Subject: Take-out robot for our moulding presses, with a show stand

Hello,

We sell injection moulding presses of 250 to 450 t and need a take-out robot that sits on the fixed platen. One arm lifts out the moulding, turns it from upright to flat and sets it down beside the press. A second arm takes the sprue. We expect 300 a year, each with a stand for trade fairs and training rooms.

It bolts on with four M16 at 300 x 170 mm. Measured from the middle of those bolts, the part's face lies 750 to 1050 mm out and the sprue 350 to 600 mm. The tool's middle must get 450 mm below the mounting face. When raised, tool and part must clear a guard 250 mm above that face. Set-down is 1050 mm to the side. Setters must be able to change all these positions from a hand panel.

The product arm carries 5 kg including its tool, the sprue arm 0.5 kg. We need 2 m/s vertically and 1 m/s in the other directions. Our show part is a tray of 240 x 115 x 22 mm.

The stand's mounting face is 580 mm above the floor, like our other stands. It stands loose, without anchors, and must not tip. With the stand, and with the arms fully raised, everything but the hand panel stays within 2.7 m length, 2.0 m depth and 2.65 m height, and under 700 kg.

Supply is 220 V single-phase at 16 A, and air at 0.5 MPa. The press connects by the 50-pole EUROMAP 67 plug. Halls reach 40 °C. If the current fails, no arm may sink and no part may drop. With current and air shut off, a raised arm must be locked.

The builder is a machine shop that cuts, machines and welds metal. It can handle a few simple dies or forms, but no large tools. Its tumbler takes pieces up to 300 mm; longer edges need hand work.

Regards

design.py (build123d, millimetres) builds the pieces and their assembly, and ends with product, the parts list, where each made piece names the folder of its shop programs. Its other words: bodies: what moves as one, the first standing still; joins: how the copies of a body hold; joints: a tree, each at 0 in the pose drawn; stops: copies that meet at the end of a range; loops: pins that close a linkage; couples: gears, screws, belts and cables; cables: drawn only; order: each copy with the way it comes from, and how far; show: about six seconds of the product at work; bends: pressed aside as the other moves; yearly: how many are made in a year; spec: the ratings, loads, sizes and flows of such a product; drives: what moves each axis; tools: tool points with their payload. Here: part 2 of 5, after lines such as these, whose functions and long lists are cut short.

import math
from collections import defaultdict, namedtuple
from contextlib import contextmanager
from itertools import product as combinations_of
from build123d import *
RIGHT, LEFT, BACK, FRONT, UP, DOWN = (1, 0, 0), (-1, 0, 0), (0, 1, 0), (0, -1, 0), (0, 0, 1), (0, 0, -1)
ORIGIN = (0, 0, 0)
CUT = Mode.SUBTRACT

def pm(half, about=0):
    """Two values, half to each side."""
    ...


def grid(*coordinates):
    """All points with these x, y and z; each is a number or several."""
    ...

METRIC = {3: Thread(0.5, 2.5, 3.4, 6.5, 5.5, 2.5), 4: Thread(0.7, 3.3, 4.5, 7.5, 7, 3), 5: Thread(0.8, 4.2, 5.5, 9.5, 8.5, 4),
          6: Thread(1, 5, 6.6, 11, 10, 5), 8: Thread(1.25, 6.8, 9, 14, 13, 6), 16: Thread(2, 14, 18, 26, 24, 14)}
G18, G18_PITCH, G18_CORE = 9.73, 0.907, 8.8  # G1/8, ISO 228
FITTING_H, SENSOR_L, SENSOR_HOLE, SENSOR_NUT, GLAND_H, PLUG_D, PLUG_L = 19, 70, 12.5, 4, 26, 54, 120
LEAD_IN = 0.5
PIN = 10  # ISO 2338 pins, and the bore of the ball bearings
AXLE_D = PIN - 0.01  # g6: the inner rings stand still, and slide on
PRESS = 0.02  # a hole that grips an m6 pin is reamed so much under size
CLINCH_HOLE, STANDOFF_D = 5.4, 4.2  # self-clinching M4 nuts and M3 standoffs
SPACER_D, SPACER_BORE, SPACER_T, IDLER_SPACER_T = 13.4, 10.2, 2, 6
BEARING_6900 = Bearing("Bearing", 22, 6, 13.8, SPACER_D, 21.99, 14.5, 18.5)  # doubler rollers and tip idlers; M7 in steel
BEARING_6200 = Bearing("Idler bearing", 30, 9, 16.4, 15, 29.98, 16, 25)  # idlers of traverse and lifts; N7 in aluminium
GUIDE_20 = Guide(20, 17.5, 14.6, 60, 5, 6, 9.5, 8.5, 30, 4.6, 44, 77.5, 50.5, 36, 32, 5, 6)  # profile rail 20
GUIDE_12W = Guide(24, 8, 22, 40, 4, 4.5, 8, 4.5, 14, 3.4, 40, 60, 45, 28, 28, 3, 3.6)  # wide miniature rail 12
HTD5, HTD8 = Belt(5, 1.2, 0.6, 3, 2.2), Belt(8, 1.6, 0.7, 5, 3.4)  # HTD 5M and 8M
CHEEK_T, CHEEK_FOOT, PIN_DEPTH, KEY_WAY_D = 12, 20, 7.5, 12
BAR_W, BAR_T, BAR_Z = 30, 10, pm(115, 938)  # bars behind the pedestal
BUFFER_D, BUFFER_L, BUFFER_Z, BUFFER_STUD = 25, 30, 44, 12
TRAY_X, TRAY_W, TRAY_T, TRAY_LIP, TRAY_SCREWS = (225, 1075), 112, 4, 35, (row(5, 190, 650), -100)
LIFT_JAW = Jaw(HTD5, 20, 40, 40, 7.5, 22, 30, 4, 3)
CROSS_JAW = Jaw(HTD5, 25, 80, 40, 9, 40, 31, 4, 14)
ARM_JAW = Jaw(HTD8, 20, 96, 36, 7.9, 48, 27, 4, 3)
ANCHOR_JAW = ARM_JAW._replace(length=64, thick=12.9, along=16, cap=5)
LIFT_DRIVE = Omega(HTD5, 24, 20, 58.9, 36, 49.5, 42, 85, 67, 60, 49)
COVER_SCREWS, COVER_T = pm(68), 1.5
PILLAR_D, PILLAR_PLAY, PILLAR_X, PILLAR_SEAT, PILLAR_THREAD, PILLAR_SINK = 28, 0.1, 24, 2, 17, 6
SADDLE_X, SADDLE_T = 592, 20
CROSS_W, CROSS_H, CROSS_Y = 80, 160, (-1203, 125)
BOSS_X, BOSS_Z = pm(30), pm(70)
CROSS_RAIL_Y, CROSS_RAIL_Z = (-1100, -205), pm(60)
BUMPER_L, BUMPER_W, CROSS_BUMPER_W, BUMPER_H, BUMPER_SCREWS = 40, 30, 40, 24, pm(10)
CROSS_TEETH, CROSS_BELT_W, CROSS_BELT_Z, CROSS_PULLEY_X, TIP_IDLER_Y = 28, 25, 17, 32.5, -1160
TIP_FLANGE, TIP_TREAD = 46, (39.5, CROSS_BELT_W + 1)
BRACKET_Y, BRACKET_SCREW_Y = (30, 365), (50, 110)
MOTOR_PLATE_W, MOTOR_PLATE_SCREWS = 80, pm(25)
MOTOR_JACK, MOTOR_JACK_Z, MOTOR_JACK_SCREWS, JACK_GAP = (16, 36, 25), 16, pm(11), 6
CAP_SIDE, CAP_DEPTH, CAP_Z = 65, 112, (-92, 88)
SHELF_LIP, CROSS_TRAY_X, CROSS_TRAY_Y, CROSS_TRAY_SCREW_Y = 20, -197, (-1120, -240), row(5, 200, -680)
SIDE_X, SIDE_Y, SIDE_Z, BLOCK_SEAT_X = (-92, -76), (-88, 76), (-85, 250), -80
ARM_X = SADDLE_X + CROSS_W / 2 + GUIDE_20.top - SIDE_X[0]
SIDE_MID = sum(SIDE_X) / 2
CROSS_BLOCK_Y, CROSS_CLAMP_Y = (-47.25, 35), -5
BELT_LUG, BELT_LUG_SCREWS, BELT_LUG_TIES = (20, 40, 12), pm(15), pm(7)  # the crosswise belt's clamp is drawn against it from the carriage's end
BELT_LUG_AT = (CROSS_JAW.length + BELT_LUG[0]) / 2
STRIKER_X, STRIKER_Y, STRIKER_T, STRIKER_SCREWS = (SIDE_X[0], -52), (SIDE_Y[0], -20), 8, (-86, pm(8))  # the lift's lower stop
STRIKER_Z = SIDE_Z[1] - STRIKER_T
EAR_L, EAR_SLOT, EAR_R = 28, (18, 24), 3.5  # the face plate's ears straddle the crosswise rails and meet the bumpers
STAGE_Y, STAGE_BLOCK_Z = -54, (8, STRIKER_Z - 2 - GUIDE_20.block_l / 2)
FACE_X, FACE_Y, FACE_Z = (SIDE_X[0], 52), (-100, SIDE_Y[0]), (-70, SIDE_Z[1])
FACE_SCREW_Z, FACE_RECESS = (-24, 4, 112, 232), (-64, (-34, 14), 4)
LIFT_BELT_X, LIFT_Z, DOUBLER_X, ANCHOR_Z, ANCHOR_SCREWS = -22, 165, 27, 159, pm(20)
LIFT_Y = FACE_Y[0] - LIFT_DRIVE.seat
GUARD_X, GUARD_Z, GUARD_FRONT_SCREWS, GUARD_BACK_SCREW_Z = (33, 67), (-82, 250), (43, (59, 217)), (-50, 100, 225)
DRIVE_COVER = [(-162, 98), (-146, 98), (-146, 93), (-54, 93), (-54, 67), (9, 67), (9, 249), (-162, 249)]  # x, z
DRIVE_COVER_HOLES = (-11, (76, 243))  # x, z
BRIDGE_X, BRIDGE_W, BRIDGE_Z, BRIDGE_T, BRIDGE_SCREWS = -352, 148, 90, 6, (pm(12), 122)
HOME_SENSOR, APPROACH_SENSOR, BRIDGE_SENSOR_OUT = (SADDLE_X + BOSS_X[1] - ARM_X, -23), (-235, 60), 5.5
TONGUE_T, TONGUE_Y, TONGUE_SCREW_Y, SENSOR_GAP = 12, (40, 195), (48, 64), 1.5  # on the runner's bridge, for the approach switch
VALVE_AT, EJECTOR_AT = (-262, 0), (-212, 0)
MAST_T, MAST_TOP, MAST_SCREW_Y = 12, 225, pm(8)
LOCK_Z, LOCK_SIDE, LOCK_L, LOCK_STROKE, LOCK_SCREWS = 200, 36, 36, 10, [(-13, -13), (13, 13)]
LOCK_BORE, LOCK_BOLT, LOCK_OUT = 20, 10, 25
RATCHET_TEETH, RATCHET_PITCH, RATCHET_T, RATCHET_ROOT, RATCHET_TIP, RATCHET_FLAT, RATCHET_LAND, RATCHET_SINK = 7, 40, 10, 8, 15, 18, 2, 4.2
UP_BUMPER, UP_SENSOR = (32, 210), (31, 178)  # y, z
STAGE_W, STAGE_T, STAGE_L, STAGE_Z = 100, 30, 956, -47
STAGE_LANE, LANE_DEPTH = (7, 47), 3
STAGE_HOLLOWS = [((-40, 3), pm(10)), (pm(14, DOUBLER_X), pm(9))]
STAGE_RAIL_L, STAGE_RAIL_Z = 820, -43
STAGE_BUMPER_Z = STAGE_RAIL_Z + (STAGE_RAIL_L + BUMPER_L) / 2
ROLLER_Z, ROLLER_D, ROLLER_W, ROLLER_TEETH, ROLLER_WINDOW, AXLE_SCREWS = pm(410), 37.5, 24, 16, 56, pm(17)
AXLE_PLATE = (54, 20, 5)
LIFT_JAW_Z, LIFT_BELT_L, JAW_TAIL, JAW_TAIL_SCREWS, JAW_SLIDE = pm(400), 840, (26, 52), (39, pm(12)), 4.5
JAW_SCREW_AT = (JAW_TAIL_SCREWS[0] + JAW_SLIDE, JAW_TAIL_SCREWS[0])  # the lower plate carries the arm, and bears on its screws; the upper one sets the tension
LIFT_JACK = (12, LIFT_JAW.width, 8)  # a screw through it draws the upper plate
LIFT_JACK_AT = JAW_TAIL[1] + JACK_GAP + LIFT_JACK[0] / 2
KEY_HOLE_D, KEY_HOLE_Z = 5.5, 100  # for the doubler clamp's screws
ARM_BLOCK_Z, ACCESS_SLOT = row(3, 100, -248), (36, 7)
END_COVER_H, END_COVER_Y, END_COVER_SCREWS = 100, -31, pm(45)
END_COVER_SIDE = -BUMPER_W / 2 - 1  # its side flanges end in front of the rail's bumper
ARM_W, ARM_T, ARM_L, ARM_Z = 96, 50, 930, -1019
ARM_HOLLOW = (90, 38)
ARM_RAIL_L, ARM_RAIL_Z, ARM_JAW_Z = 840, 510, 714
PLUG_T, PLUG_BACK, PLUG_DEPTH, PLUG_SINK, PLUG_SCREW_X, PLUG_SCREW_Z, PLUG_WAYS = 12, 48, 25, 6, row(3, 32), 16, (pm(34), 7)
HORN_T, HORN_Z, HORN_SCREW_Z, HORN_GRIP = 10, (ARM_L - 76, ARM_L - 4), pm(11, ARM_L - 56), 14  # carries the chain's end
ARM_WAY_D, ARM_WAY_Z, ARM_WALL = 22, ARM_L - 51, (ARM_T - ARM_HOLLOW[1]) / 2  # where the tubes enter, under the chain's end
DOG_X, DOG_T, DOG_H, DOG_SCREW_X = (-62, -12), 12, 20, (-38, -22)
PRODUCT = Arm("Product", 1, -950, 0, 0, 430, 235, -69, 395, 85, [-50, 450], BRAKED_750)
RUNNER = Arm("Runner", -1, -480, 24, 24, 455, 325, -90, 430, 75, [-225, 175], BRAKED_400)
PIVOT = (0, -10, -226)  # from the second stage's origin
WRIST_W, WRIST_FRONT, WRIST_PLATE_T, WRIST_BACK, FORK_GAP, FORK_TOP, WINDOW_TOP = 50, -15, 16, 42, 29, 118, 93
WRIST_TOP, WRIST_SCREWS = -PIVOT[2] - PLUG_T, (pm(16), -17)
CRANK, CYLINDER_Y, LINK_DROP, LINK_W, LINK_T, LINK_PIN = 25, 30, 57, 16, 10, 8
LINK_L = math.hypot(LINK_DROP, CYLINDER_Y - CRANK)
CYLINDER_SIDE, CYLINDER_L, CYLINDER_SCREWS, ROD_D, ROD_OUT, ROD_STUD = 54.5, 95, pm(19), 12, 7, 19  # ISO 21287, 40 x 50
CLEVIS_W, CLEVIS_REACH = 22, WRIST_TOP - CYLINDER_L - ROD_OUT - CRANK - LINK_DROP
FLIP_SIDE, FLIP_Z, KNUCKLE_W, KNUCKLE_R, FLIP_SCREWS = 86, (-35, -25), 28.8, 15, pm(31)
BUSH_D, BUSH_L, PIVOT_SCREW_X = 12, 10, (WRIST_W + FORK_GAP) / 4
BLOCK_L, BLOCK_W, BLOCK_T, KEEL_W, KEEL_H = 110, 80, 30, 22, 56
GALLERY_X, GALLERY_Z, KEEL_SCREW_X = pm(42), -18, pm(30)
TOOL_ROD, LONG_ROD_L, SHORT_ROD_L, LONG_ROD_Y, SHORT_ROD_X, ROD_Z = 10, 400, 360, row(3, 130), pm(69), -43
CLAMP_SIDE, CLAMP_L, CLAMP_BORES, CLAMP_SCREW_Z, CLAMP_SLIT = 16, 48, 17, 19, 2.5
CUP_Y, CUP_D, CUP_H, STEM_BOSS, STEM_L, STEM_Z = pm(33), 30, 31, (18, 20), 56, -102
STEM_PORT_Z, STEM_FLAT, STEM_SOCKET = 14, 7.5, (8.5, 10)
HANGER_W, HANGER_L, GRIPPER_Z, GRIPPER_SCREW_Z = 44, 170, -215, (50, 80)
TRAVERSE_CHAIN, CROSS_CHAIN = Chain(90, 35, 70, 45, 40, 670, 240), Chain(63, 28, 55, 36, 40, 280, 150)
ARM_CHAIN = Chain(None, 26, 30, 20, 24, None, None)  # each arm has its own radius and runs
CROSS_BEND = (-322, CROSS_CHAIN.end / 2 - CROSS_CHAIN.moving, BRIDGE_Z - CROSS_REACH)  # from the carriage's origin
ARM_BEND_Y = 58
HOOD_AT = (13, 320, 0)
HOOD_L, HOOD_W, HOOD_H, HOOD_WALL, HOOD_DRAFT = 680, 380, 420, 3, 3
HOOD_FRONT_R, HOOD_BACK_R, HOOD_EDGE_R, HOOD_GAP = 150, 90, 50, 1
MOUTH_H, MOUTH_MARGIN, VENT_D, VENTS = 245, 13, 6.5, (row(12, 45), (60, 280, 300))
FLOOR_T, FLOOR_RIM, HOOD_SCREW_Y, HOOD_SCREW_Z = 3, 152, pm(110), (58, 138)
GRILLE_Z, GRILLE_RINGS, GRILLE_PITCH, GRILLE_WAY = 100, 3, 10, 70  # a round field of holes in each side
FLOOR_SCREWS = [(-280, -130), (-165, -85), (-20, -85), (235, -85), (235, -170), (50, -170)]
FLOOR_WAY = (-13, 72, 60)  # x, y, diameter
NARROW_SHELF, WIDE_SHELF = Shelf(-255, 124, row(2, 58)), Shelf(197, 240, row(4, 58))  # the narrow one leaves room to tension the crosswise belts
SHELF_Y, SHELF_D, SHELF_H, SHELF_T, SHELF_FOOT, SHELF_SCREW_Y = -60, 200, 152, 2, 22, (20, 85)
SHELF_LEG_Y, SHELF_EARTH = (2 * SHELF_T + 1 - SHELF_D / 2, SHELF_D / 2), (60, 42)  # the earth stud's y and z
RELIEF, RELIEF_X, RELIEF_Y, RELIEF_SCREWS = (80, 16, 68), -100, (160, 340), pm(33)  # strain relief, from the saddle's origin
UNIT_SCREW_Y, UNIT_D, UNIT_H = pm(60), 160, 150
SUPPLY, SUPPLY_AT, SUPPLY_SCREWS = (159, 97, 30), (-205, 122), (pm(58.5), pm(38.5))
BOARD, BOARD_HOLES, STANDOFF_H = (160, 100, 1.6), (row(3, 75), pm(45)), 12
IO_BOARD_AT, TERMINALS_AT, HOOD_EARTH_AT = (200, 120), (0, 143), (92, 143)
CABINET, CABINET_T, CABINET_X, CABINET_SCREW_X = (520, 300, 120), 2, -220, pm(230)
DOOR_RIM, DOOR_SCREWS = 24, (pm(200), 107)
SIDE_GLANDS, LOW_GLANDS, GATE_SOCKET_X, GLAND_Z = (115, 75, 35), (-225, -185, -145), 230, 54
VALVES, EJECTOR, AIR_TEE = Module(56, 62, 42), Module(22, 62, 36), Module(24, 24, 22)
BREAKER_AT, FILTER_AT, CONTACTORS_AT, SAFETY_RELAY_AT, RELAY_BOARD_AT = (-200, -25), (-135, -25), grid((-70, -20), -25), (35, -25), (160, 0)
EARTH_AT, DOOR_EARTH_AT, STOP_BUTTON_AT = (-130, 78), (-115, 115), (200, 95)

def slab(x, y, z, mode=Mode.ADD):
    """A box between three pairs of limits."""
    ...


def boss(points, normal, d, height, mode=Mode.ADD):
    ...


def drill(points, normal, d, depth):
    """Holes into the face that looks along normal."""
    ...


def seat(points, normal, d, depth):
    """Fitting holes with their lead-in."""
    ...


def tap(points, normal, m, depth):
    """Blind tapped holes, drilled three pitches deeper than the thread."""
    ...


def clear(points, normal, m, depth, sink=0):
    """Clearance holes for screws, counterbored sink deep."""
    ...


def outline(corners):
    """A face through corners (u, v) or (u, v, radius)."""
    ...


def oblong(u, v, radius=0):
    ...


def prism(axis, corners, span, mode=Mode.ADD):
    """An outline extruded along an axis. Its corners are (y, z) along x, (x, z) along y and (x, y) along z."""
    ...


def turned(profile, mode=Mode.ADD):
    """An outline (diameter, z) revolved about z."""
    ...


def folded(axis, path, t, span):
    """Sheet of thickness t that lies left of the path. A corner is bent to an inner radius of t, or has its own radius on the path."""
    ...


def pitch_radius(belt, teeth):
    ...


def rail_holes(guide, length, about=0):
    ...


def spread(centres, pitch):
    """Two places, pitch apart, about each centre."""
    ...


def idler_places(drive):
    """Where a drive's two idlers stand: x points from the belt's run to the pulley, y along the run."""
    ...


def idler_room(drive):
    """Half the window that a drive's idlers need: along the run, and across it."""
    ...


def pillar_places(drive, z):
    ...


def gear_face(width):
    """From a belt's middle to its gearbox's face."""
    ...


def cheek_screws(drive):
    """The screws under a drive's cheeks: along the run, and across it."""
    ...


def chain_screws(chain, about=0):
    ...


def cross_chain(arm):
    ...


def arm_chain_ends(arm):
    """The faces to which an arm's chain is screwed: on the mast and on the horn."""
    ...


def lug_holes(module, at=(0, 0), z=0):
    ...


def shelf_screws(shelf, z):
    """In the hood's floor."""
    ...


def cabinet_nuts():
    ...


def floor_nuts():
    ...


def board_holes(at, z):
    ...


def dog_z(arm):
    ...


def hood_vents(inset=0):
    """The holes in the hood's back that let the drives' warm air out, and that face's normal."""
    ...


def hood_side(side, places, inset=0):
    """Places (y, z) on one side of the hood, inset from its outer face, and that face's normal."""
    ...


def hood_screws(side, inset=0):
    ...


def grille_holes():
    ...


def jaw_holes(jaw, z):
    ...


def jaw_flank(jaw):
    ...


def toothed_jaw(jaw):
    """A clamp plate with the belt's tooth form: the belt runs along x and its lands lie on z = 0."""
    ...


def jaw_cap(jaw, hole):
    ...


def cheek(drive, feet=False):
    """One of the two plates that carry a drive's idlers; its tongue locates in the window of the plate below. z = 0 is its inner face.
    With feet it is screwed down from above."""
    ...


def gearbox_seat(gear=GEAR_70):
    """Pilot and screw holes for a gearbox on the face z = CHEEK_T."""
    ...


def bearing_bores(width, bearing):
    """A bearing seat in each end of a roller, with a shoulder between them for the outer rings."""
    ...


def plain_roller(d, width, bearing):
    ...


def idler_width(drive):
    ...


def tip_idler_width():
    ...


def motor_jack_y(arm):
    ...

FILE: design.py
def make_tip_idler():
    (tread, track), width = TIP_TREAD, tip_idler_width()
    half = [(tread, track / 2), (TIP_FLANGE, track / 2), (TIP_FLANGE, width / 2), (0, width / 2)]
    with BuildPart() as idler:
        turned(half + [(d, -z) for d, z in half[::-1]])
        bearing_bores(width, BEARING_6900)
    return idler.part


def motor_plate_z(arm):
    return arm.side * CROSS_BELT_Z + gear_face(CROSS_BELT_W) - CHEEK_T / 2


def make_drive_bracket():
    with BuildPart() as bracket:
        prism("x", [(BRACKET_Y[0], -CROSS_H / 2, 3), (135, -CROSS_H / 2, 15), (BRACKET_Y[1], -10, 10), (BRACKET_Y[1], CROSS_H / 2, 10), (BRACKET_Y[0], CROSS_H / 2, 3)], (-CHEEK_T, 0))
        clear(grid(0, BRACKET_SCREW_Y, BOSS_Z), RIGHT, 8, CHEEK_T)
        clear([(0, motor_jack_y(arm), motor_plate_z(arm) + z) for arm in (PRODUCT, RUNNER) for z in MOTOR_JACK_SCREWS], RIGHT, 6, CHEEK_T)
        for arm, step in combinations_of((PRODUCT, RUNNER), MOTOR_PLATE_SCREWS):  # slots: the motor plates slide to tension the belts
            prism("x", oblong(pm(8, arm.pulley_y + step), pm(3.3, motor_plate_z(arm)), 3.3), (-CHEEK_T, 0), CUT)
    return bracket.part


def make_motor_plate():
    root = -CROSS_W / 2 - CROSS_PULLEY_X
    with BuildPart() as plate:
        prism("z", [(root, -MOTOR_PLATE_W / 2), (38, -MOTOR_PLATE_W / 2, 15), (38, MOTOR_PLATE_W / 2, 15), (root, MOTOR_PLATE_W / 2)], (0, CHEEK_T))
        gearbox_seat()
        tap(grid(root, MOTOR_PLATE_SCREWS, CHEEK_T / 2), LEFT, 6, 16)
    return plate.part


def make_tip_cap():
    """y = 0 is the tip plate's outer face."""
    t, left = COVER_T, -CROSS_W / 2
    with BuildPart() as cap:
        folded("z", [(20, -t), (CAP_SIDE + t, -t), (CAP_SIDE + t, CAP_DEPTH)], t, CAP_Z)
        prism("y", [(left, -CROSS_H / 2, 6), (25, -CROSS_H / 2), (25, CROSS_H / 2), (left, CROSS_H / 2, 6)], (-t, 0))
        clear(grid(BOSS_X, 0, BOSS_Z), BACK, 5, t)
    return cap.part


def cross_chain_foot(arm):
    return chain_screws(CROSS_CHAIN, ARM_X + CROSS_BEND[0] - SADDLE_X), arm.y + arm.side * (CROSS_BEND[1] + cross_chain(arm).fixed - CROSS_CHAIN.end / 2)


def make_crosswise_tray():
    """z = 0 is the crosswise beam's underside."""
    with BuildPart() as tray:
        folded("y", [(CROSS_TRAY_X, 16), (CROSS_TRAY_X, -TRAY_T), (BOSS_X[0] + 12, -TRAY_T)], TRAY_T, CROSS_TRAY_Y)
        clear(grid(BOSS_X[0], CROSS_TRAY_SCREW_Y, 0), UP, 5, TRAY_T)
        clear(grid(*cross_chain_foot(PRODUCT), 0) + grid(*cross_chain_foot(RUNNER), 0), UP, 4, TRAY_T)
    return tray.part


# ================================================================ carriages
def handed(part, arm):
    return part if arm.side > 0 else mirror(part, Plane.XZ)


def cross_block_screws():
    return spread(CROSS_BLOCK_Y, GUIDE_20.along), spread(CROSS_RAIL_Z, GUIDE_20.across)


def stage_block_screws():
    return pm(GUIDE_20.across / 2, STAGE_Y), spread(STAGE_BLOCK_Z, GUIDE_20.along)


def striker_screws(z):
    return grid(STRIKER_SCREWS[0], [STAGE_Y + y for y in STRIKER_SCREWS[1]], z)


def make_lift_striker():
    """Straddles the first stage's rail over the upper guide block, and takes the bumper's blow. y = 0 is the rail's middle."""
    with BuildPart() as striker:
        prism("z", oblong(STRIKER_X, [y - STAGE_Y for y in STRIKER_Y], 2), (0, STRIKER_T))
        prism("z", oblong((-STAGE_W / 2 - GUIDE_20.height - 1, 0), pm(GUIDE_20.width / 2 + 1), 1), (0, STRIKER_T), CUT)
        clear(grid(*STRIKER_SCREWS, STRIKER_T), UP, 6, STRIKER_T)
    return striker.part


def side_plate(arm):
    outer, inner = SIDE_X
    thick = inner - outer
    with BuildPart() as plate:
        slab(SIDE_X, SIDE_Y, SIDE_Z)
        slab((BLOCK_SEAT_X, inner), pm(GUIDE_20.block_w / 2 + 0.1, STAGE_Y), SIDE_Z, CUT)  # seat that lines up the first stage's blocks
        clear(grid(inner, *cross_block_screws()), RIGHT, 5, thick, sink=9.5)
        clear(grid(outer, *stage_block_screws()), LEFT, 5, thick, sink=5.5)
        clear(grid(inner, CROSS_CLAMP_Y + BELT_LUG_AT, [arm.side * CROSS_BELT_Z + z for z in BELT_LUG_SCREWS]), RIGHT, 5, thick, sink=5.5)
        prism("x", oblong((SIDE_Y[0] - 20, STRIKER_Y[1] + 8), (STRIKER_Z, SIDE_Z[1] + 20), 7), SIDE_X, CUT)  # seat for the striker
        tap(striker_screws(STRIKER_Z), UP, 6, 14)
        tap(grid(SIDE_MID, SIDE_Y[0], FACE_SCREW_Z), FRONT, 6, 14)
        tap(grid(SIDE_MID, SIDE_Y[1], GUARD_BACK_SCREW_Z), BACK, 4, 10)
        tap([(SIDE_MID, SIDE_Y[1], 0)], BACK, 6, BUFFER_STUD + 2)
        drill(grid(outer, *BRIDGE_SCREWS), LEFT, 6, thick)
        drill([(outer, 0, LOCK_Z)], LEFT, LOCK_BOLT + 0.2, thick)
        tap([(outer, y * arm.side, LOCK_Z + z) for y, z in LOCK_SCREWS], LEFT, 3, 10)
        drill(grid(inner, UP_BUMPER[0], [UP_BUMPER[1] + z for z in BUMPER_SCREWS]), RIGHT, 5, thick)
        drill([(outer, *UP_SENSOR)], LEFT, SENSOR_HOLE, thick)
    return handed(plate.part, arm)


def make_product_side_plate():
    return side_plate(PRODUCT)


def make_runner_side_plate():
    return side_plate(RUNNER)


def face_plate(arm):
    front, back = FACE_Y
    (along, across), (room_z, room_x) = cheek_screws(LIFT_DRIVE), idler_room(LIFT_DRIVE)
    (left, right), (low, high), tip = FACE_X, FACE_Z, FACE_X[0] - EAR_L
    z0, z1, z2, z3 = spread(CROSS_RAIL_Z, CROSS_BUMPER_W)
    with BuildPart() as plate:
        prism("y", [(right, low), (right, high), (left, high), (left, z3, EAR_R), (tip, z3), (tip, z2), (left, z2, EAR_R),
                    (left, z1, EAR_R), (tip, z1), (tip, z0), (left, z0), (left, low, EAR_R)], FACE_Y)
        for z in CROSS_RAIL_Z:
            prism("y", oblong(pm(EAR_SLOT[0], tip), pm(EAR_SLOT[1] / 2, z), EAR_R), FACE_Y, CUT)
        prism("y", oblong(pm(room_x, LIFT_BELT_X), pm(room_z, LIFT_Z), 5), FACE_Y, CUT)
        prism("y", oblong(pm(gear_face(LIFT_DRIVE.width) + 5, LIFT_BELT_X), pm(LIFT_DRIVE.tongue + 0.1, LIFT_Z), 5), FACE_Y, CUT)
        prism("y", oblong((FACE_X[0] - 10, FACE_RECESS[0]), FACE_RECESS[1], 6), (front, front + FACE_RECESS[2]), CUT)
        clear(grid(SIDE_MID, front, FACE_SCREW_Z), FRONT, 6, back - front, sink=FACE_RECESS[2])
        clear(grid([LIFT_BELT_X + x for x in across], back, [LIFT_Z + z for z in along]), BACK, 6, back - front, sink=6.5)
        clear(grid(DOUBLER_X, front, [ANCHOR_Z + z for z in ANCHOR_SCREWS]), FRONT, 5, back - front, sink=5)
        drill(grid(GUARD_FRONT_SCREWS[0], front, GUARD_FRONT_SCREWS[1]), FRONT, 4, back - front)
    return handed(plate.part, arm)


def make_product_face_plate():
    return face_plate(PRODUCT)


def make_runner_face_plate():
    return face_plate(RUNNER)


def guard(arm):
    t, front, back = COVER_T, FACE_Y[0] - COVER_T, SIDE_Y[1] + COVER_T
    with BuildPart() as sheet:
        folded("z", [(GUARD_X[0], front), (GUARD_X[1], front), (GUARD_X[1], back), (SIDE_X[0], back)], t, GUARD_Z)
        clear(grid(GUARD_FRONT_SCREWS[0], front, GUARD_FRONT_SCREWS[1]), FRONT, 4, t)
        clear(grid(SIDE_MID, back, GUARD_BACK_SCREW_Z), BACK, 4, t)
        clear([(SIDE_MID, back, 0)], BACK, 6, t)
    return handed(sheet.part, arm)


def make_product_guard():
    return guard(PRODUCT)


def make_runner_guard():
    return guard(RUNNER)


def make_crosswise_belt_plate():
    with BuildPart() as plate:
        toothed_jaw(CROSS_JAW)
        drill(jaw_holes(CROSS_JAW, 0), UP, CROSS_JAW.screw, CROSS_JAW.thick)
    return plate.part


def make_crosswise_belt_block():
    with BuildPart() as block:
        add(jaw_cap(CROSS_JAW, METRIC[CROSS_JAW.screw].clear))
        drill(jaw_holes(CROSS_JAW, CROSS_JAW.cap), UP, METRIC[CROSS_JAW.screw].sink, 4.5)
        tap(grid(CROSS_JAW.length / 2, BELT_LUG_TIES, CROSS_JAW.cap - BELT_LUG[2] / 2), RIGHT, 5, 17)
    return block.part


def make_crosswise_belt_lug():
    length, width, thick = BELT_LUG
    with BuildPart() as lug:
        slab(pm(length / 2), pm(width / 2), (0, thick))
        drill(grid(0, BELT_LUG_SCREWS, thick), UP, 5, thick)
        clear(grid(length / 2, BELT_LUG_TIES, thick / 2), RIGHT, 5, length)
    return lug.part


def make_lift_motor_cheek():
    with BuildPart() as plate:
        cheek(LIFT_DRIVE)
        gearbox_seat()
        seat(pillar_places(LIFT_DRIVE, 0), DOWN, PILLAR_D, PILLAR_SEAT)
        clear(pillar_places(LIFT_DRIVE, 0), DOWN, 6, CHEEK_T)
    return plate.part


def make_lift_outer_cheek():
    with BuildPart() as plate:
        cheek(LIFT_DRIVE)
        clear(pillar_places(LIFT_DRIVE, CHEEK_T), UP, 6, CHEEK_T, sink=PILLAR_SINK)
    return plate.part


def make_cheek_pillar():
    """z = 0 is the end that stands in the motor cheek."""
    length = 2 * (gear_face(LIFT_DRIVE.width) - CHEEK_T) + PILLAR_SEAT
    with BuildPart() as pillar:
        boss([ORIGIN], UP, PILLAR_D - PILLAR_PLAY, length)
        chamfer(pillar.edges().filter_by(GeomType.CIRCLE), LEAD_IN)
        drill([ORIGIN], DOWN, METRIC[6].core, length)
        drill([ORIGIN], DOWN, 6, PILLAR_THREAD)
        drill([(0, 0, length)], UP, 6, PILLAR_THREAD)
    return pillar.part


def make_lift_idler():
    return plain_roller(LIFT_DRIVE.idler, idler_width(LIFT_DRIVE), BEARING_6200)


def drive_cover(arm):
    t, front, top = COVER_T, LIFT_Y - LIFT_DRIVE.nose - COVER_T, DRIVE_COVER[-1][1] + 2 * COVER_T + 1
    with BuildPart() as cover:
        prism("y", DRIVE_COVER, (front, front + t))
        folded("x", [(FACE_Y[0], top), (front, top), (front, top - 20)], t, (DRIVE_COVER[-1][0], DRIVE_COVER[-2][0]))
        clear(grid([LIFT_BELT_X + x for x in cheek_screws(LIFT_DRIVE)[1]], front, [LIFT_Z + z for z in COVER_SCREWS]), FRONT, 4, t)
        clear(grid(DRIVE_COVER_HOLES[0], front, DRIVE_COVER_HOLES[1]), FRONT, 4, t)
    return handed(cover.part, arm)


def make_product_drive_cover():
    return drive_cover(PRODUCT)


def make_runner_drive_cover():
    return drive_cover(RUNNER)


def mast_x(arm):
    return arm_chain_ends(arm)[0] - MAST_T / 2


def make_approach_tongue():
    """Slides under the product carriage's switch 60 before the two buffers meet; a carriage stops in 48."""
    (root, tip), edge, top = TONGUE_Y, BRIDGE_W / 2, BRIDGE_Z - BRIDGE_SENSOR_OUT - SENSOR_GAP
    with BuildPart() as tongue:
        prism("x", [(-root, BRIDGE_Z), (-edge, BRIDGE_Z), (-edge, top, 3), (-tip, top, 2), (-tip, top - 14, 3), (-root, top - 14, 3)], pm(TONGUE_T / 2))
        tap([(0, -y, BRIDGE_Z) for y in TONGUE_SCREW_Y], UP, 4, 9)
    return tongue.part


def make_chain_bridge():
    top = BRIDGE_Z + BRIDGE_T
    with BuildPart() as bridge:
        folded("y", [(BRIDGE_X, BRIDGE_Z), (SIDE_X[0], BRIDGE_Z, 2.5 * BRIDGE_T), (SIDE_X[0], BRIDGE_SCREWS[1] + 14)], BRIDGE_T, pm(BRIDGE_W / 2))
        clear(grid(SIDE_X[0], *BRIDGE_SCREWS), RIGHT, 6, BRIDGE_T)
        clear(grid(chain_screws(CROSS_CHAIN, CROSS_BEND[0]), 0, top), UP, 4, BRIDGE_T)
        for arm in (PRODUCT, RUNNER):
            clear(grid(mast_x(arm), [arm.side * ARM_BEND_Y + y for y in MAST_SCREW_Y], top), UP, 5, BRIDGE_T)
            drill([(HOME_SENSOR[0], arm.side * HOME_SENSOR[1], top)], UP, SENSOR_HOLE, BRIDGE_T)
        drill(lug_holes(VALVES, VALVE_AT, top) + lug_holes(EJECTOR, EJECTOR_AT, top), UP, 4, BRIDGE_T)
        drill([(*APPROACH_SENSOR, top)], UP, SENSOR_HOLE, BRIDGE_T)
        clear([(APPROACH_SENSOR[0], -y, top) for y in TONGUE_SCREW_Y], UP, 4, BRIDGE_T)
    return bridge.part


def arm_chain_foot():
    return chain_screws(ARM_CHAIN), MAST_TOP - ARM_CHAIN.end / 2


def make_chain_mast():
    low = BRIDGE_Z + BRIDGE_T
    with BuildPart() as mast:
        slab(pm(MAST_T / 2), pm(ARM_CHAIN.width / 2), (low, MAST_TOP))
        tap(grid(0, MAST_SCREW_Y, low), DOWN, 5, 13)
        clear(grid(MAST_T / 2, *arm_chain_foot()), RIGHT, 4, MAST_T)
    return mast.part


# ================================================================ telescopes
def first_stage_bar():
    with BuildPart() as bar:
        prism("z", oblong(pm(STAGE_W / 2), pm(STAGE_T / 2), 1), pm(STAGE_L / 2))
        for y in pm(STAGE_T / 2):  # lanes for the doubler's clamps
            prism("z", oblong(STAGE_LANE, pm(LANE_DEPTH, y), 1), pm(STAGE_L / 2), CUT)
        for x, y in STAGE_HOLLOWS:
            prism("z", oblong(x, y, 0.5), pm(STAGE_L / 2), CUT)
    return bar.part


def arm_block_screws():
    return pm(GUIDE_12W.across / 2, LIFT_BELT_X), spread(ARM_BLOCK_Z, GUIDE_12W.along)


def first_stage(arm):
    side, face = STAGE_W / 2, STAGE_T / 2
    screw_x, screw_z = arm_block_screws()
    with BuildPart() as stage:
        add(first_stage_bar())
        for z in ROLLER_Z:
            prism("y", oblong(STAGE_HOLLOWS[1][0], pm(ROLLER_WINDOW / 2, z), 4), pm(face), CUT)
        for x, z in grid(screw_x, ARM_BLOCK_Z):  # slots through which the key reaches the blocks' screws
            prism("y", oblong(pm(ACCESS_SLOT[1] / 2, x), pm(ACCESS_SLOT[0] / 2, z), ACCESS_SLOT[1] / 2), (-face, 0), CUT)
        clear(grid(screw_x, face, screw_z), BACK, GUIDE_12W.thread, face)
        drill(grid(-side, 0, rail_holes(GUIDE_20, STAGE_RAIL_L, STAGE_RAIL_Z) + [STAGE_BUMPER_Z + z for z in BUMPER_SCREWS]), LEFT, 5, 12)
        tail_z = LIFT_JAW_Z[0] - JAW_SCREW_AT[0], LIFT_JAW_Z[1] + JAW_SCREW_AT[1], LIFT_JAW_Z[1] + LIFT_JACK_AT
        drill(grid([LIFT_BELT_X + x for x in JAW_TAIL_SCREWS[1]], -face, tail_z), FRONT, 5, face)
        drill(grid(pm(ARM_JAW.across / 2, DOUBLER_X), -face, KEY_HOLE_Z), FRONT, KEY_HOLE_D, STAGE_T)
        drill([(side, 0, ROLLER_Z[0])], RIGHT, 18, 12)  # wide: the lower axle moves to tension the doubler
        drill([(side, 0, ROLLER_Z[1])], RIGHT, SPACER_D + 0.1, 12)  # close: the second stage hangs on the upper axle
        drill(grid(side, 0, [z + step for z in ROLLER_Z for step in AXLE_SCREWS]), RIGHT, 5, 12)
        if arm is PRODUCT:
            for z, normal in zip(pm(STAGE_L / 2), (DOWN, UP)):
                tap(grid(END_COVER_SCREWS, 0, z), normal, 4, 10)
    return handed(stage.part, arm)


def make_product_first_stage():
    return first_stage(PRODUCT)


def make_runner_first_stage():
    return first_stage(RUNNER)


def make_stage_end_cover():
    """z = 0 is the first stage's end."""
    t, side, front = COVER_T, STAGE_W / 2 + 0.5 + COVER_T, END_COVER_Y
    with BuildPart() as cover:
        folded("z", [(-side, END_COVER_SIDE), (-side, front), (side, front), (side, END_COVER_SIDE)], t, (t - END_COVER_H, -t - 0.5))
        folded("x", [(STAGE_T / 2 - 1, t), (front, t), (front, -20)], t, pm(side - 2 * t - 0.5))
        clear(grid(END_COVER_SCREWS, 0, t), UP, 4, t)
    return cover.part


def make_doubler_roller():
    return plain_roller(ROLLER_D, ROLLER_W, BEARING_6900)


def make_roller_axle():
    """z = 0 is the shoulder that meets the bearing."""
    journal, shank = ROLLER_W + SPACER_T - 0.2, STAGE_W / 2 + AXLE_PLATE[2] - DOUBLER_X - ROLLER_W / 2
    with BuildPart() as axle:
        turned([(0, -journal), (AXLE_D - 2 * LEAD_IN, -journal), (AXLE_D, LEAD_IN - journal), (AXLE_D, 0), (SPACER_D, 0), (SPACER_D, shank), (0, shank)])
    return axle.part


def make_axle_plate():
    length, width, t = AXLE_PLATE
    with BuildPart() as plate:
        prism("z", oblong(pm(length / 2), pm(width / 2), 3), (0, t))
        drill([(0, 0, t)], UP, SPACER_D + 0.1, t)
        for x in AXLE_SCREWS:
            prism("z", oblong(pm(5, x), pm(2.75), 2.75), (0, t), CUT)
    return plate.part


def make_lift_belt_plate():
    with BuildPart() as plate:
        toothed_jaw(LIFT_JAW)
        slab((LIFT_JAW.length / 2, JAW_TAIL[0]), pm(LIFT_JAW.width / 2), (-LIFT_JAW.thick, jaw_flank(LIFT_JAW)))
        slab(JAW_TAIL, pm(LIFT_JAW.width / 2), (-LIFT_JAW.thick, 0))
        tap([(JAW_TAIL[1], 0, -LIFT_JAW.thick / 2)], RIGHT, 4, 18)
        drill(jaw_holes(LIFT_JAW, 0), UP, LIFT_JAW.screw, LIFT_JAW.thick)
        for x, y in grid(*JAW_TAIL_SCREWS):  # slots: the plate slides to tension the belt
            prism("z", oblong(pm(JAW_SLIDE + 2.5, x), pm(2.75, y), 2.75), (-LIFT_JAW.thick, 0), CUT)
    return plate.part

def make_lift_jack():
    length, width, thick = LIFT_JACK
    with BuildPart() as bar:
        slab(pm(length / 2), pm(width / 2), (0, thick))
        clear(grid(0, JAW_TAIL_SCREWS[1], thick), UP, 5, thick)
        clear([(length / 2, 0, LIFT_JAW.thick / 2)], RIGHT, 4, length)
    return bar.part


def make_lift_belt_cap():
    return jaw_cap(LIFT_JAW, METRIC[LIFT_JAW.screw].clear)


def make_doubler_anchor():
    with BuildPart() as anchor:
        toothed_jaw(ANCHOR_JAW)
        clear(jaw_holes(ANCHOR_JAW, -ANCHOR_JAW.thick), DOWN, ANCHOR_JAW.screw, ANCHOR_JAW.thick, sink=4.5)
        drill(grid(ANCHOR_SCREWS, 0, -ANCHOR_JAW.thick), DOWN, 5, ANCHOR_JAW.thick - 1)
    return anchor.part


def make_anchor_cap():
    return jaw_cap(ANCHOR_JAW, ANCHOR_JAW.screw)


def make_doubler_plate():
    with BuildPart() as plate:
        toothed_jaw(ARM_JAW)
        clear(jaw_holes(ARM_JAW, 0), UP, ARM_JAW.screw, ARM_JAW.thick)
    return plate.part


def make_doubler_cap():
    return jaw_cap(ARM_JAW, METRIC[ARM_JAW.screw].clear)


def second_stage_bar():
    with BuildPart() as bar:
        prism("z", oblong(pm(ARM_W / 2), pm(ARM_T / 2), 2), (0, ARM_L))
        prism("z", oblong(pm(ARM_HOLLOW[0] / 2), pm(ARM_HOLLOW[1] / 2), 1), (0, ARM_L), CUT)
    return bar.part


def arm_chain_head():
    return chain_screws(ARM_CHAIN, ARM_BEND_Y), HORN_Z[1] - ARM_CHAIN.end / 2


def horn_x(arm):
    return arm_chain_ends(arm)[1] + HORN_T / 2


def make_chain_horn():
    root, tip, under = ARM_T / 2, ARM_BEND_Y + ARM_CHAIN.width / 2, HORN_Z[1] - ARM_CHAIN.end
    with BuildPart() as horn:
        prism("x", [(root, HORN_Z[0]), (root + HORN_GRIP, HORN_Z[0]), (root + HORN_GRIP, under, 9), (tip, under, 3), (tip, HORN_Z[1], 3), (root, HORN_Z[1], 3)], pm(HORN_T / 2))
        clear(grid(0, root, HORN_SCREW_Z), FRONT, 4, HORN_GRIP)
        clear(grid(HORN_T / 2, *arm_chain_head()), RIGHT, 4, HORN_T)
    return horn.part


def ratchet_z(arm):
    """The ratchet's lower end on the second stage: with the arm right up, the bolt stands in its first gap."""
    return LOCK_Z - ARM_Z - arm.trim - 2 * arm.rise - RATCHET_FLAT / 2


def ratchet_screws():
    return [RATCHET_FLAT / 2 + k * RATCHET_PITCH for k in range(0, RATCHET_TEETH, 2)]


def make_lock_ratchet():
    """x points up the arm. Its square faces land on the lock bolt; its ramps of 19 degrees push the bolt back when the arm rises without air."""
    tooth = [(0, RATCHET_ROOT), (RATCHET_FLAT, RATCHET_ROOT), (RATCHET_FLAT, RATCHET_TIP), (RATCHET_FLAT + RATCHET_LAND, RATCHET_TIP)]
    teeth, length = [(k * RATCHET_PITCH + x, z) for k in range(RATCHET_TEETH) for x, z in tooth], RATCHET_TEETH * RATCHET_PITCH
    with BuildPart() as ratchet:
        prism("y", [(0, 0), *teeth, (length, RATCHET_ROOT), (length, 0)], pm(RATCHET_T / 2))
        clear(grid(ratchet_screws(), 0, RATCHET_ROOT), UP, 4, RATCHET_ROOT, sink=RATCHET_SINK)
    return ratchet.part


def second_stage(arm):
    side, face = ARM_W / 2, ARM_T / 2
    with BuildPart() as tube:
        add(second_stage_bar())
        drill(grid(LIFT_BELT_X, -face, rail_holes(GUIDE_12W, ARM_RAIL_L, ARM_RAIL_Z)), FRONT, GUIDE_12W.screw, face)
        drill(grid(pm(ARM_JAW.across / 2, DOUBLER_X), -face, pm(ARM_JAW.along / 2, ARM_JAW_Z - arm.trim)), FRONT, ARM_JAW.screw, face)
        clear(grid(PLUG_SCREW_X, -face, PLUG_SCREW_Z), FRONT, 5, face)
        clear([(0, face, PLUG_SCREW_Z)], BACK, 5, face)
        drill(grid(DOG_SCREW_X, face, dog_z(arm)), BACK, 5, face)
        drill(grid(-side, 0, [ratchet_z(arm) + z for z in ratchet_screws()]), LEFT, 4, side)
        drill([(arm.bend_x + arm.bend_r, face, ARM_WAY_Z)], BACK, ARM_WAY_D, face)
        drill(grid(horn_x(arm), face, HORN_SCREW_Z), BACK, 4, face)
    return handed(tube.part, arm)


def make_product_second_stage():
    return second_stage(PRODUCT)


def make_runner_second_stage():
    return second_stage(RUNNER)


def make_stop_dog():
    with BuildPart() as dog:
        slab(DOG_X, pm(DOG_H / 2), (0, DOG_T))
        clear(grid(DOG_SCREW_X, 0, DOG_T), UP, 5, DOG_T)
    return dog.part


def cylinder_screws(z):
    return grid(CYLINDER_SCREWS, [PIVOT[1] + CYLINDER_Y + y for y in CYLINDER_SCREWS], z)


def make_arm_plug():
    half_x, half_y = (size / 2 - 0.1 for size in ARM_HOLLOW)
    with BuildPart() as plug:
        prism("z", oblong(pm(half_x), pm(half_y), 3), (0, PLUG_DEPTH))
        chamfer(plug.edges().group_by(Axis.Z)[-1], LEAD_IN)
        prism("z", oblong(pm(ARM_W / 2), (-ARM_T / 2, PLUG_BACK), 2), (-PLUG_T, 0))
        clear(grid(*WRIST_SCREWS, PLUG_DEPTH) + cylinder_screws(PLUG_DEPTH), UP, 6, PLUG_DEPTH + PLUG_T, sink=PLUG_DEPTH + PLUG_SINK)
        drill(grid(*PLUG_WAYS, PLUG_DEPTH), UP, 15, PLUG_DEPTH + PLUG_T)
        tap(grid(PLUG_SCREW_X, -half_y, PLUG_SCREW_Z), FRONT, 5, 12)
        tap([(0, half_y, PLUG_SCREW_Z)], BACK, 5, 12)
    return plug.part


# ================================================================ wrist, tool and runner jaw
def make_wrist_body():
    plate_back = WRIST_FRONT + WRIST_PLATE_T
    with BuildPart() as body:
        prism("x", [(WRIST_FRONT, WRIST_TOP), (WRIST_FRONT, WRIST_FRONT, -WRIST_FRONT), (12, WRIST_FRONT, 15), (WRIST_BACK, 30, 20), (WRIST_BACK, FORK_TOP - 8),
                    (plate_back, FORK_TOP - 8, 9), (plate_back, WRIST_TOP)], pm(WRIST_W / 2))
        prism("y", oblong(pm(FORK_GAP / 2), (-40, WINDOW_TOP), 7), (WRIST_FRONT, WRIST_BACK), CUT)
        slab(pm(FORK_GAP / 2), (plate_back, WRIST_BACK), (0, WRIST_TOP), CUT)
        seat([(WRIST_W / 2, 0, 0)], RIGHT, PIN - PRESS, WRIST_W)
        drill([(PIVOT_SCREW_X, 0, WRIST_FRONT)], DOWN, 4, -WRIST_FRONT)  # locks the pivot pin
        tap(grid(WRIST_SCREWS[0], WRIST_SCREWS[1] - PIVOT[1], WRIST_TOP), UP, 6, 18)
    return body.part


def make_rod_clevis():
    """The origin lies on its pin."""
    with BuildPart() as clevis:
        prism("x", [(-10, CLEVIS_REACH), (-10, -10, 6), (10, -10, 6), (10, CLEVIS_REACH)], pm(CLEVIS_W / 2))
        slab(pm(LINK_T / 2 + 0.2), pm(10), (-10, 11), CUT)
        seat([(CLEVIS_W / 2, 0, 0)], RIGHT, LINK_PIN - PRESS, CLEVIS_W)
        drill([(0, 0, CLEVIS_REACH)], UP, 10, CLEVIS_REACH - 11)  # M10 x 1.25
    return clevis.part


def make_wrist_link():
    with BuildPart() as link:
        with BuildSketch():
            SlotCenterToCenter(LINK_L, LINK_W)
        extrude(amount=LINK_T / 2, both=True)
        seat(grid(pm(LINK_L / 2), 0, LINK_T / 2), UP, LINK_PIN + 0.05, LINK_T)
    return link.part


def make_flip_plate():
    """The origin lies on the pivot."""
    middle, top = -PIVOT[1], FLIP_Z[1]
    with BuildPart() as plate:
        prism("x", [(-KNUCKLE_R, top), (CRANK + 10, top), (CRANK + 10, CRANK + 10, 10), (CRANK - 5, CRANK + 10, 10), (4, KNUCKLE_R, 9), (-KNUCKLE_R, KNUCKLE_R, 14)], pm(KNUCKLE_W / 2))
        slab(pm(LINK_T / 2 + 0.2), (-KNUCKLE_R, CRANK + 10), (KNUCKLE_R, CRANK + 10), CUT)  # slot for the link
        prism("z", oblong(pm(FLIP_SIDE / 2), pm(FLIP_SIDE / 2, middle), 8), FLIP_Z)
        seat([(KNUCKLE_W / 2, 0, 0)], RIGHT, BUSH_D, KNUCKLE_W)
        seat([(KNUCKLE_W / 2, CRANK, CRANK)], RIGHT, LINK_PIN - PRESS, KNUCKLE_W)
        clear(grid(FLIP_SCREWS, [middle + y for y in FLIP_SCREWS], top), UP, 6, top - FLIP_Z[0])
    return plate.part


def make_tool_block():
    """Carries the middle rod, and shares the vacuum out to the four cups."""
    with BuildPart() as block:
        prism("z", oblong(pm(BLOCK_L / 2), pm(BLOCK_W / 2), 4), (-BLOCK_T, 0))
        slab(pm(BLOCK_L / 2), pm(KEEL_W / 2), (-KEEL_H, -BLOCK_T))
        seat([(-BLOCK_L / 2, 0, ROD_Z)], LEFT, TOOL_ROD + 0.1, BLOCK_L)
        drill(grid(KEEL_SCREW_X, 0, -KEEL_H), DOWN, 6, KEEL_H + ROD_Z)
        tap(grid(FLIP_SCREWS, FLIP_SCREWS, 0), UP, 6, 12)
        drill([(-BLOCK_L / 2, 0, GALLERY_Z)], LEFT, G18_CORE, BLOCK_L / 2 + GALLERY_X[1] + 4)
        drill([(-BLOCK_L / 2, 0, GALLERY_Z)], LEFT, G18, 8)
        drill(grid(GALLERY_X, BLOCK_W / 2, GALLERY_Z), BACK, METRIC[5].core, BLOCK_W)
        for y, normal in zip(pm(BLOCK_W / 2), (FRONT, BACK)):
            drill(grid(GALLERY_X, y, GALLERY_Z), normal, 5, 6)
    return block.part


def tool_rod(length):
    with BuildPart() as rod:
        Cylinder(TOOL_ROD / 2, length)
        chamfer(rod.edges().filter_by(GeomType.CIRCLE), LEAD_IN)
    return rod.part


def make_long_tool_rod():
    return tool_rod(LONG_ROD_L)


def make_short_tool_rod():
    return tool_rod(SHORT_ROD_L)


def make_cross_clamp():
    """The upper bore runs along x, the lower along y; a screw draws each one's slit shut."""
    half, end, bore = CLAMP_SIDE / 2, CLAMP_L / 2, CLAMP_BORES / 2
    with BuildPart() as clamp:
        Box(CLAMP_SIDE, CLAMP_SIDE, CLAMP_L)
        seat([(half, 0, bore)], RIGHT, TOOL_ROD, CLAMP_SIDE)
        seat([(0, -half, -bore)], FRONT, TOOL_ROD, CLAMP_SIDE)
        slab(pm(half), pm(CLAMP_SLIT / 2), (bore, end), CUT)
        slab(pm(CLAMP_SLIT / 2), pm(half), (-end, -bore), CUT)
        for point, normal in (((0, -half, CLAMP_SCREW_Z), FRONT), ((half, 0, -CLAMP_SCREW_Z), RIGHT)):
            drill([point], normal, 4, CLAMP_SIDE)
            clear([point], normal, 4, half)
    return clamp.part


def make_cup_stem():
    d, height = STEM_BOSS
    with BuildPart() as stem:
        turned([(0, 0), (d, 0), (d, height), (TOOL_ROD, height), (TOOL_ROD, STEM_L - LEAD_IN), (TOOL_ROD - 2 * LEAD_IN, STEM_L), (0, STEM_L)])
        slab((STEM_FLAT, d), pm(d), (0, height), CUT)
        drill([ORIGIN], DOWN, G18, STEM_SOCKET[0])
        drill([ORIGIN], DOWN, G18_CORE, STEM_SOCKET[1])
        drill([ORIGIN], DOWN, METRIC[5].core, STEM_PORT_Z + 3)
        tap([(STEM_FLAT, 0, STEM_PORT_Z)], RIGHT, 5, 5.2)
    return stem.part


def make_gripper_hanger():
    """Hangs under the arm plug; z = 0 is its upper end."""
    with BuildPart() as hanger:
        slab(pm(HANGER_W / 2), pm(WRIST_PLATE_T / 2), (-HANGER_L, 0))
        tap(grid(WRIST_SCREWS[0], 0, 0), UP, 6, 18)
        drill(grid(0, WRIST_PLATE_T / 2, [GRIPPER_Z + PLUG_T + z for z in GRIPPER_SCREW_Z]), BACK, 5, WRIST_PLATE_T)
    return hanger.part


# ================================================================ hood and cabinet
def hood_body(inset=0, below=0):
    """The hood's outer shape, made smaller by inset and carried on below its rim."""
    slope, shift = math.tan(math.radians(HOOD_DRAFT)), inset / math.cos(math.radians(HOOD_DRAFT))
    top = HOOD_H - inset
    (x0, x1), (y0, y1) = ([size / 2 - shift - z * slope for z in (-below, top)] for size in (HOOD_L, HOOD_W))
    with BuildPart() as body:
        prism("x", [(-y0, -below), (y0, -below), (y1, top, HOOD_BACK_R - inset), (-y1, top, HOOD_FRONT_R - inset)], pm(HOOD_L))
        prism("y", [(-x0, -below), (x0, -below), (x1 - 10 * slope, top + 10), (10 * slope - x1, top + 10)], pm(HOOD_W), Mode.INTERSECT)
        ends = body.faces().sort_by(Axis.X)
        fillet([e for e in ends[0].edges() + ends[-1].edges() if e.center().Z > 1], HOOD_EDGE_R - inset)
    return body.part


def hood_mouth():
    """The opening in the front, drawn parallel to the back wall, on which the hood lies to be routed."""
    low, high = (HOOD_L / 2 - MOUTH_MARGIN - z * math.tan(math.radians(HOOD_DRAFT)) for z in (-20, MOUTH_H))
    return Pos(0, -HOOD_W / 2, 0) * Rot(HOOD_DRAFT, 0, 0) * (Plane.XZ * outline([(-low, -20), (low, -20), (high, MOUTH_H, 7), (-high, MOUTH_H, 7)]))


def make_hood():
    with BuildPart() as hood:
        add(hood_body(below=-HOOD_GAP))
        add(hood_body(HOOD_WALL, below=5), mode=CUT)
        extrude(hood_mouth(), amount=HOOD_W / 4, both=True, mode=CUT)
        for side in (-1, 1):
            clear(*hood_screws(side, -1), 4, HOOD_WALL + 2)
            drill(*hood_side(side, grille_holes(), -1), VENT_D, HOOD_WALL + 2)
        drill(*hood_vents(-1), VENT_D, HOOD_WALL + 2)
    return hood.part


def make_hood_floor():
    slope = math.tan(math.radians(HOOD_DRAFT))
    side, front = HOOD_L / 2 - HOOD_WALL / math.cos(math.radians(HOOD_DRAFT)), HOOD_W / 2 - HOOD_WALL - 2
    with BuildPart() as floor:
        folded("y", [(FLOOR_RIM * slope - side, FLOOR_RIM), (-side, 0), (side, 0), (side - FLOOR_RIM * slope, FLOOR_RIM)], FLOOR_T, pm(HOOD_W / 2 - HOOD_EDGE_R - 6))
        folded("x", [(-front, 0), (front, 0), (front, 25)], FLOOR_T, pm(HOOD_L / 2 - HOOD_EDGE_R))
        clear([(x, y, 0) for x, y in FLOOR_SCREWS], DOWN, 6, FLOOR_T)
        clear(shelf_screws(NARROW_SHELF, 0) + shelf_screws(WIDE_SHELF, 0), DOWN, 4, FLOOR_T)
        clear([(RELIEF_X + x - HOOD_AT[0], y - HOOD_AT[1], 0) for x, y in grid(RELIEF_SCREWS, RELIEF_Y)], DOWN, 4, FLOOR_T)
        clear([(SUPPLY_AT[0] + x, SUPPLY_AT[1] + y, 0) for x, y in grid(*SUPPLY_SCREWS)], DOWN, 3, FLOOR_T)
        drill(board_holes(IO_BOARD_AT, 0), DOWN, STANDOFF_D, FLOOR_T)
        drill(floor_nuts(), DOWN, CLINCH_HOLE, FLOOR_T)
        drill([(*FLOOR_WAY[:2], 0)], DOWN, FLOOR_WAY[2], FLOOR_T)
        for hand in (-1, 1):
            drill(*hood_screws(hand, HOOD_WALL - 1), CLINCH_HOLE, FLOOR_T + 2)
            drill(*hood_side(hand, [(0, GRILLE_Z)], HOOD_WALL - 1), GRILLE_WAY, FLOOR_T + 2)
    return floor.part


def drive_shelf(size, both_legs):
    t, side, front = SHELF_T, size.width / 2, SHELF_D / 2
    right_leg = [(side - SHELF_FOOT, 0), (side, 0)] if both_legs else []
    with BuildPart() as shelf:
        folded("y", right_leg + [(side, SHELF_H), (-side, SHELF_H), (-side, 0), (SHELF_FOOT - side, 0)], t, SHELF_LEG_Y)
        folded("x", [(0, SHELF_H), (-front, SHELF_H), (-front, SHELF_H - SHELF_LIP)], t, pm(side - 2 * t - 1))
        clear(grid(size.bays, UNIT_SCREW_Y, SHELF_H), UP, 4, t)
        drill([(-side, *SHELF_EARTH)], LEFT, 4, t)
        drill([Vector(p) - (size.x, SHELF_Y) for p in shelf_screws(size, 0)], DOWN, CLINCH_HOLE, t)
    return shelf.part


def make_narrow_shelf():
    return drive_shelf(NARROW_SHELF, both_legs=False)


def make_shelf_leg():
    """The narrow shelf's right leg, spot-welded on."""
    side, top = NARROW_SHELF.width / 2, SHELF_H - SHELF_T
    with BuildPart() as leg:
        folded("y", [(side - SHELF_FOOT, 0), (side, 0), (side, top), (side - SHELF_FOOT, top)], SHELF_T, SHELF_LEG_Y)
        drill([Vector(p) - (NARROW_SHELF.x, SHELF_Y) for p in shelf_screws(NARROW_SHELF, 0)], DOWN, CLINCH_HOLE, SHELF_T)
    return leg.part


def make_wide_shelf():
    return drive_shelf(WIDE_SHELF, both_legs=True)


def pan(length, width, height, t):
    """A sheet with four walls bent up; z = 0 is its outer face."""
    x, y, bend = length / 2, width / 2, 2 * t + 0.5
    folded("y", [(-x, height), (-x, 0), (x, 0), (x, height)], t, pm(y - bend))
    folded("x", [(-y, height), (-y, 0), (y, 0), (y, height)], t, pm(x - bend))


def make_cabinet():
    length, width, _ = CABINET
    with BuildPart() as box:
        pan(*CABINET, CABINET_T)
        clear(grid(CABINET_SCREW_X, pm((BAR_Z[1] - BAR_Z[0]) / 2), 0), DOWN, 6, CABINET_T)
        drill(cabinet_nuts(), DOWN, CLINCH_HOLE, CABINET_T)
        drill(board_holes(RELAY_BOARD_AT, 0), DOWN, STANDOFF_D, CABINET_T)
        drill(grid(-length / 2, SIDE_GLANDS, GLAND_Z), LEFT, 20.2, CABINET_T)
        drill(grid((*LOW_GLANDS, GATE_SOCKET_X), -width / 2, GLAND_Z), FRONT, 20.2, CABINET_T)
        for y, normal in zip(pm(width / 2), (FRONT, BACK)):
            drill(grid(DOOR_SCREWS[0], y, DOOR_SCREWS[1]), normal, CLINCH_HOLE, CABINET_T)
    return box.part


def make_cabinet_cover():
    length, width, depth = CABINET
    t = COVER_T
    with BuildPart() as cover:
        pan(length + 2 * t + 1, width + 2 * t, DOOR_RIM, t)
        for y, normal in zip(pm(width / 2 + t), (FRONT, BACK)):
            clear(grid(DOOR_SCREWS[0], y, depth + 2 * t - DOOR_SCREWS[1]), normal, 4, t)
        drill([(STOP_BUTTON_AT[0], -STOP_BUTTON_AT[1], 0)], DOWN, 22.3, t)  # IEC 60947-5-1, 22 mm
        drill([(DOOR_EARTH_AT[0], -DOOR_EARTH_AT[1], 0)], DOWN, 4, t)  # for the earth stud
    return cover.part


def bare_board():
    with BuildPart() as board:
        slab(pm(BOARD[0] / 2), pm(BOARD[1] / 2), (0, BOARD[2]))
        drill(board_holes((0, 0), 0), DOWN, 3.2, BOARD[2])
    return board.part


def make_io_board():
    return bare_board()


def make_relay_board():
    return bare_board()


# ================================================================ bought: guides
def rail_section(guide, play=0):
    w, n, h = guide.width / 2 + play, guide.waist / 2 + play, guide.height
    half = [(w, -play), (w, h * 0.45), (n, h * 0.58), (n, h * 0.68), (w, h * 0.8), (w, h + play)]
    return half + [(-y, z) for y, z in half[::-1]]


def make_rail(guide, length):
    with BuildPart() as rail:
        prism("x", rail_section(guide), pm(length / 2))
        with Locations(grid(rail_holes(guide, length), 0, guide.height)):
            CounterBoreHole(guide.hole / 2, guide.head / 2, guide.sink, guide.height)
    return rail.part


def block_holes(guide):
    return grid(pm(guide.along / 2), pm(guide.across / 2), guide.top)


def make_guide_block(guide):
    with BuildPart() as block:
        slab(pm(guide.steel_l / 2), pm(guide.block_w / 2), (guide.gap, guide.top))
        slab(pm(guide.block_l / 2), pm(guide.block_w / 2 - 0.5), (guide.gap, guide.top - 1))  # end caps and wipers
        prism("x", rail_section(guide, 0.05), pm(guide.block_l / 2), CUT)
        drill(block_holes(guide), UP, guide.thread, guide.deep)
    return block.part


def make_rail_bumper(width):
    with BuildPart() as bumper:
        prism("z", oblong(pm(BUMPER_L / 2), pm(width / 2), 2), (0, BUMPER_H))
        clear(grid(BUMPER_SCREWS, 0, BUMPER_H), UP, 5, BUMPER_H, sink=8)
    return bumper.part


def make_stud_buffer(d, length):
    with BuildPart() as buffer:
        boss([ORIGIN], UP, d, length)
        fillet(buffer.edges().sort_by(Axis.Z)[-1], 2)
        boss([ORIGIN], DOWN, 6, BUFFER_STUD)
    return buffer.part


# ================================================================ bought: belts, pulleys and chains
def course(start, heading, legs):
    """A path of legs (length, curvature), as the function that gives the point s along it and h to its left."""
    def point(s, h):
        (x, y), a = start, math.radians(heading)
        for length, curvature in legs:
            step = max(min(s, length), 0)
            if curvature:
                b = a + step * curvature
                x, y, a = x + (math.sin(b) - math.sin(a)) / curvature, y - (math.cos(b) - math.cos(a)) / curvature, b
            else:
                x, y = x + step * math.cos(a), y + step * math.sin(a)
            s -= length
        return x - h * math.sin(a), y + h * math.cos(a)
    return point


def timing_belt(belt, width, start, heading, legs, teeth_side, first_tooth=None, endless=False):
    """A belt along a pitch line in the xy plane; its teeth point left (1) or right (-1)."""
    point, total = course(start, heading, legs), sum(length for length, _ in legs)
    root, tip, depth = belt.groove / 2 - 0.1, belt.groove * 0.23, belt.land + belt.deep - 0.3
    first = belt.pitch / 2 if first_tooth is None else first_tooth
    middles = [s for s in (first + k * belt.pitch for k in range(int(total / belt.pitch) + 1)) if root < s < total - root]
    teeth = [point(s + u, teeth_side * h) for s in middles for u, h in ((-root, belt.land), (-tip, depth), (tip, depth), (root, belt.land))]
    back, s = [], 0
    for length, curvature in legs:
        a, b, c = (point(s + part * length, -teeth_side * belt.back) for part in (0, 0.5, 1))
        back.append(Edge.make_three_point_arc(a, b, c) if curvature else Edge.make_line(a, c))
        s += length
    if endless:
        outer, inner = (Wire(back), Wire.make_polygon(teeth))[::teeth_side]
        section = Face(outer, [inner])
    else:
        ends = [[point(s, teeth_side * h) for h in (-belt.back, belt.land)] for s in (0, total)]
        section = Face(Wire(back + list(Wire.make_polygon(ends[0] + teeth + ends[1][::-1], close=False).edges())))
    with BuildPart() as band:
        prism("z", section, pm(width / 2))
    return band.part


def make_belt_run(drive, length):
    """An open belt is drawn as its straight run and the bight that travels with the drive"""
    return timing_belt(drive.belt, drive.width, (0, -length / 2), 90, [(length, 0)], 1)


def make_belt_bight(drive):
    radius, bend = pitch_radius(drive.belt, drive.teeth), drive.idler / 2 + drive.belt.back
    idler_x, (idler_y, _) = idler_places(drive)
    leave = math.degrees(math.acos(1 - 5.5 / bend))  # where the bight is clear of the run
    straight = math.sqrt(idler_x ** 2 + idler_y ** 2 - (radius + bend) ** 2)
    tuck = math.atan2(radius + bend, straight) - math.atan2(-idler_y, -idler_x)  # how far each strand leans in under the pulley
    start = (idler_x - bend * math.cos(math.radians(leave)), idler_y + bend * math.sin(math.radians(leave)))
    half = [(bend * (math.radians(90 - leave) + tuck), -1 / bend), (straight, 0)]
    legs = half + [((math.pi + 2 * tuck) * radius, 1 / radius)] + half[::-1]
    middle = sum(length for length, _ in legs) / 2
    return timing_belt(drive.belt, drive.width, start, 90 - leave, legs, 1, (middle + drive.belt.pitch / 2) % drive.belt.pitch)


def belt_loop(belt, width, teeth, span, teeth_side):
    radius = pitch_radius(belt, teeth)
    return timing_belt(belt, width, (0, -radius), 0, [(span, 0), (math.pi * radius, 1 / radius)] * 2, teeth_side, endless=True)


def make_crosswise_belt(arm):
    return belt_loop(HTD5, CROSS_BELT_W, CROSS_TEETH, arm.pulley_y - TIP_IDLER_Y, 1)


def make_doubler_belt():
    return belt_loop(HTD8, ARM_JAW.band, ROLLER_TEETH, ROLLER_Z[1] - ROLLER_Z[0], -1)
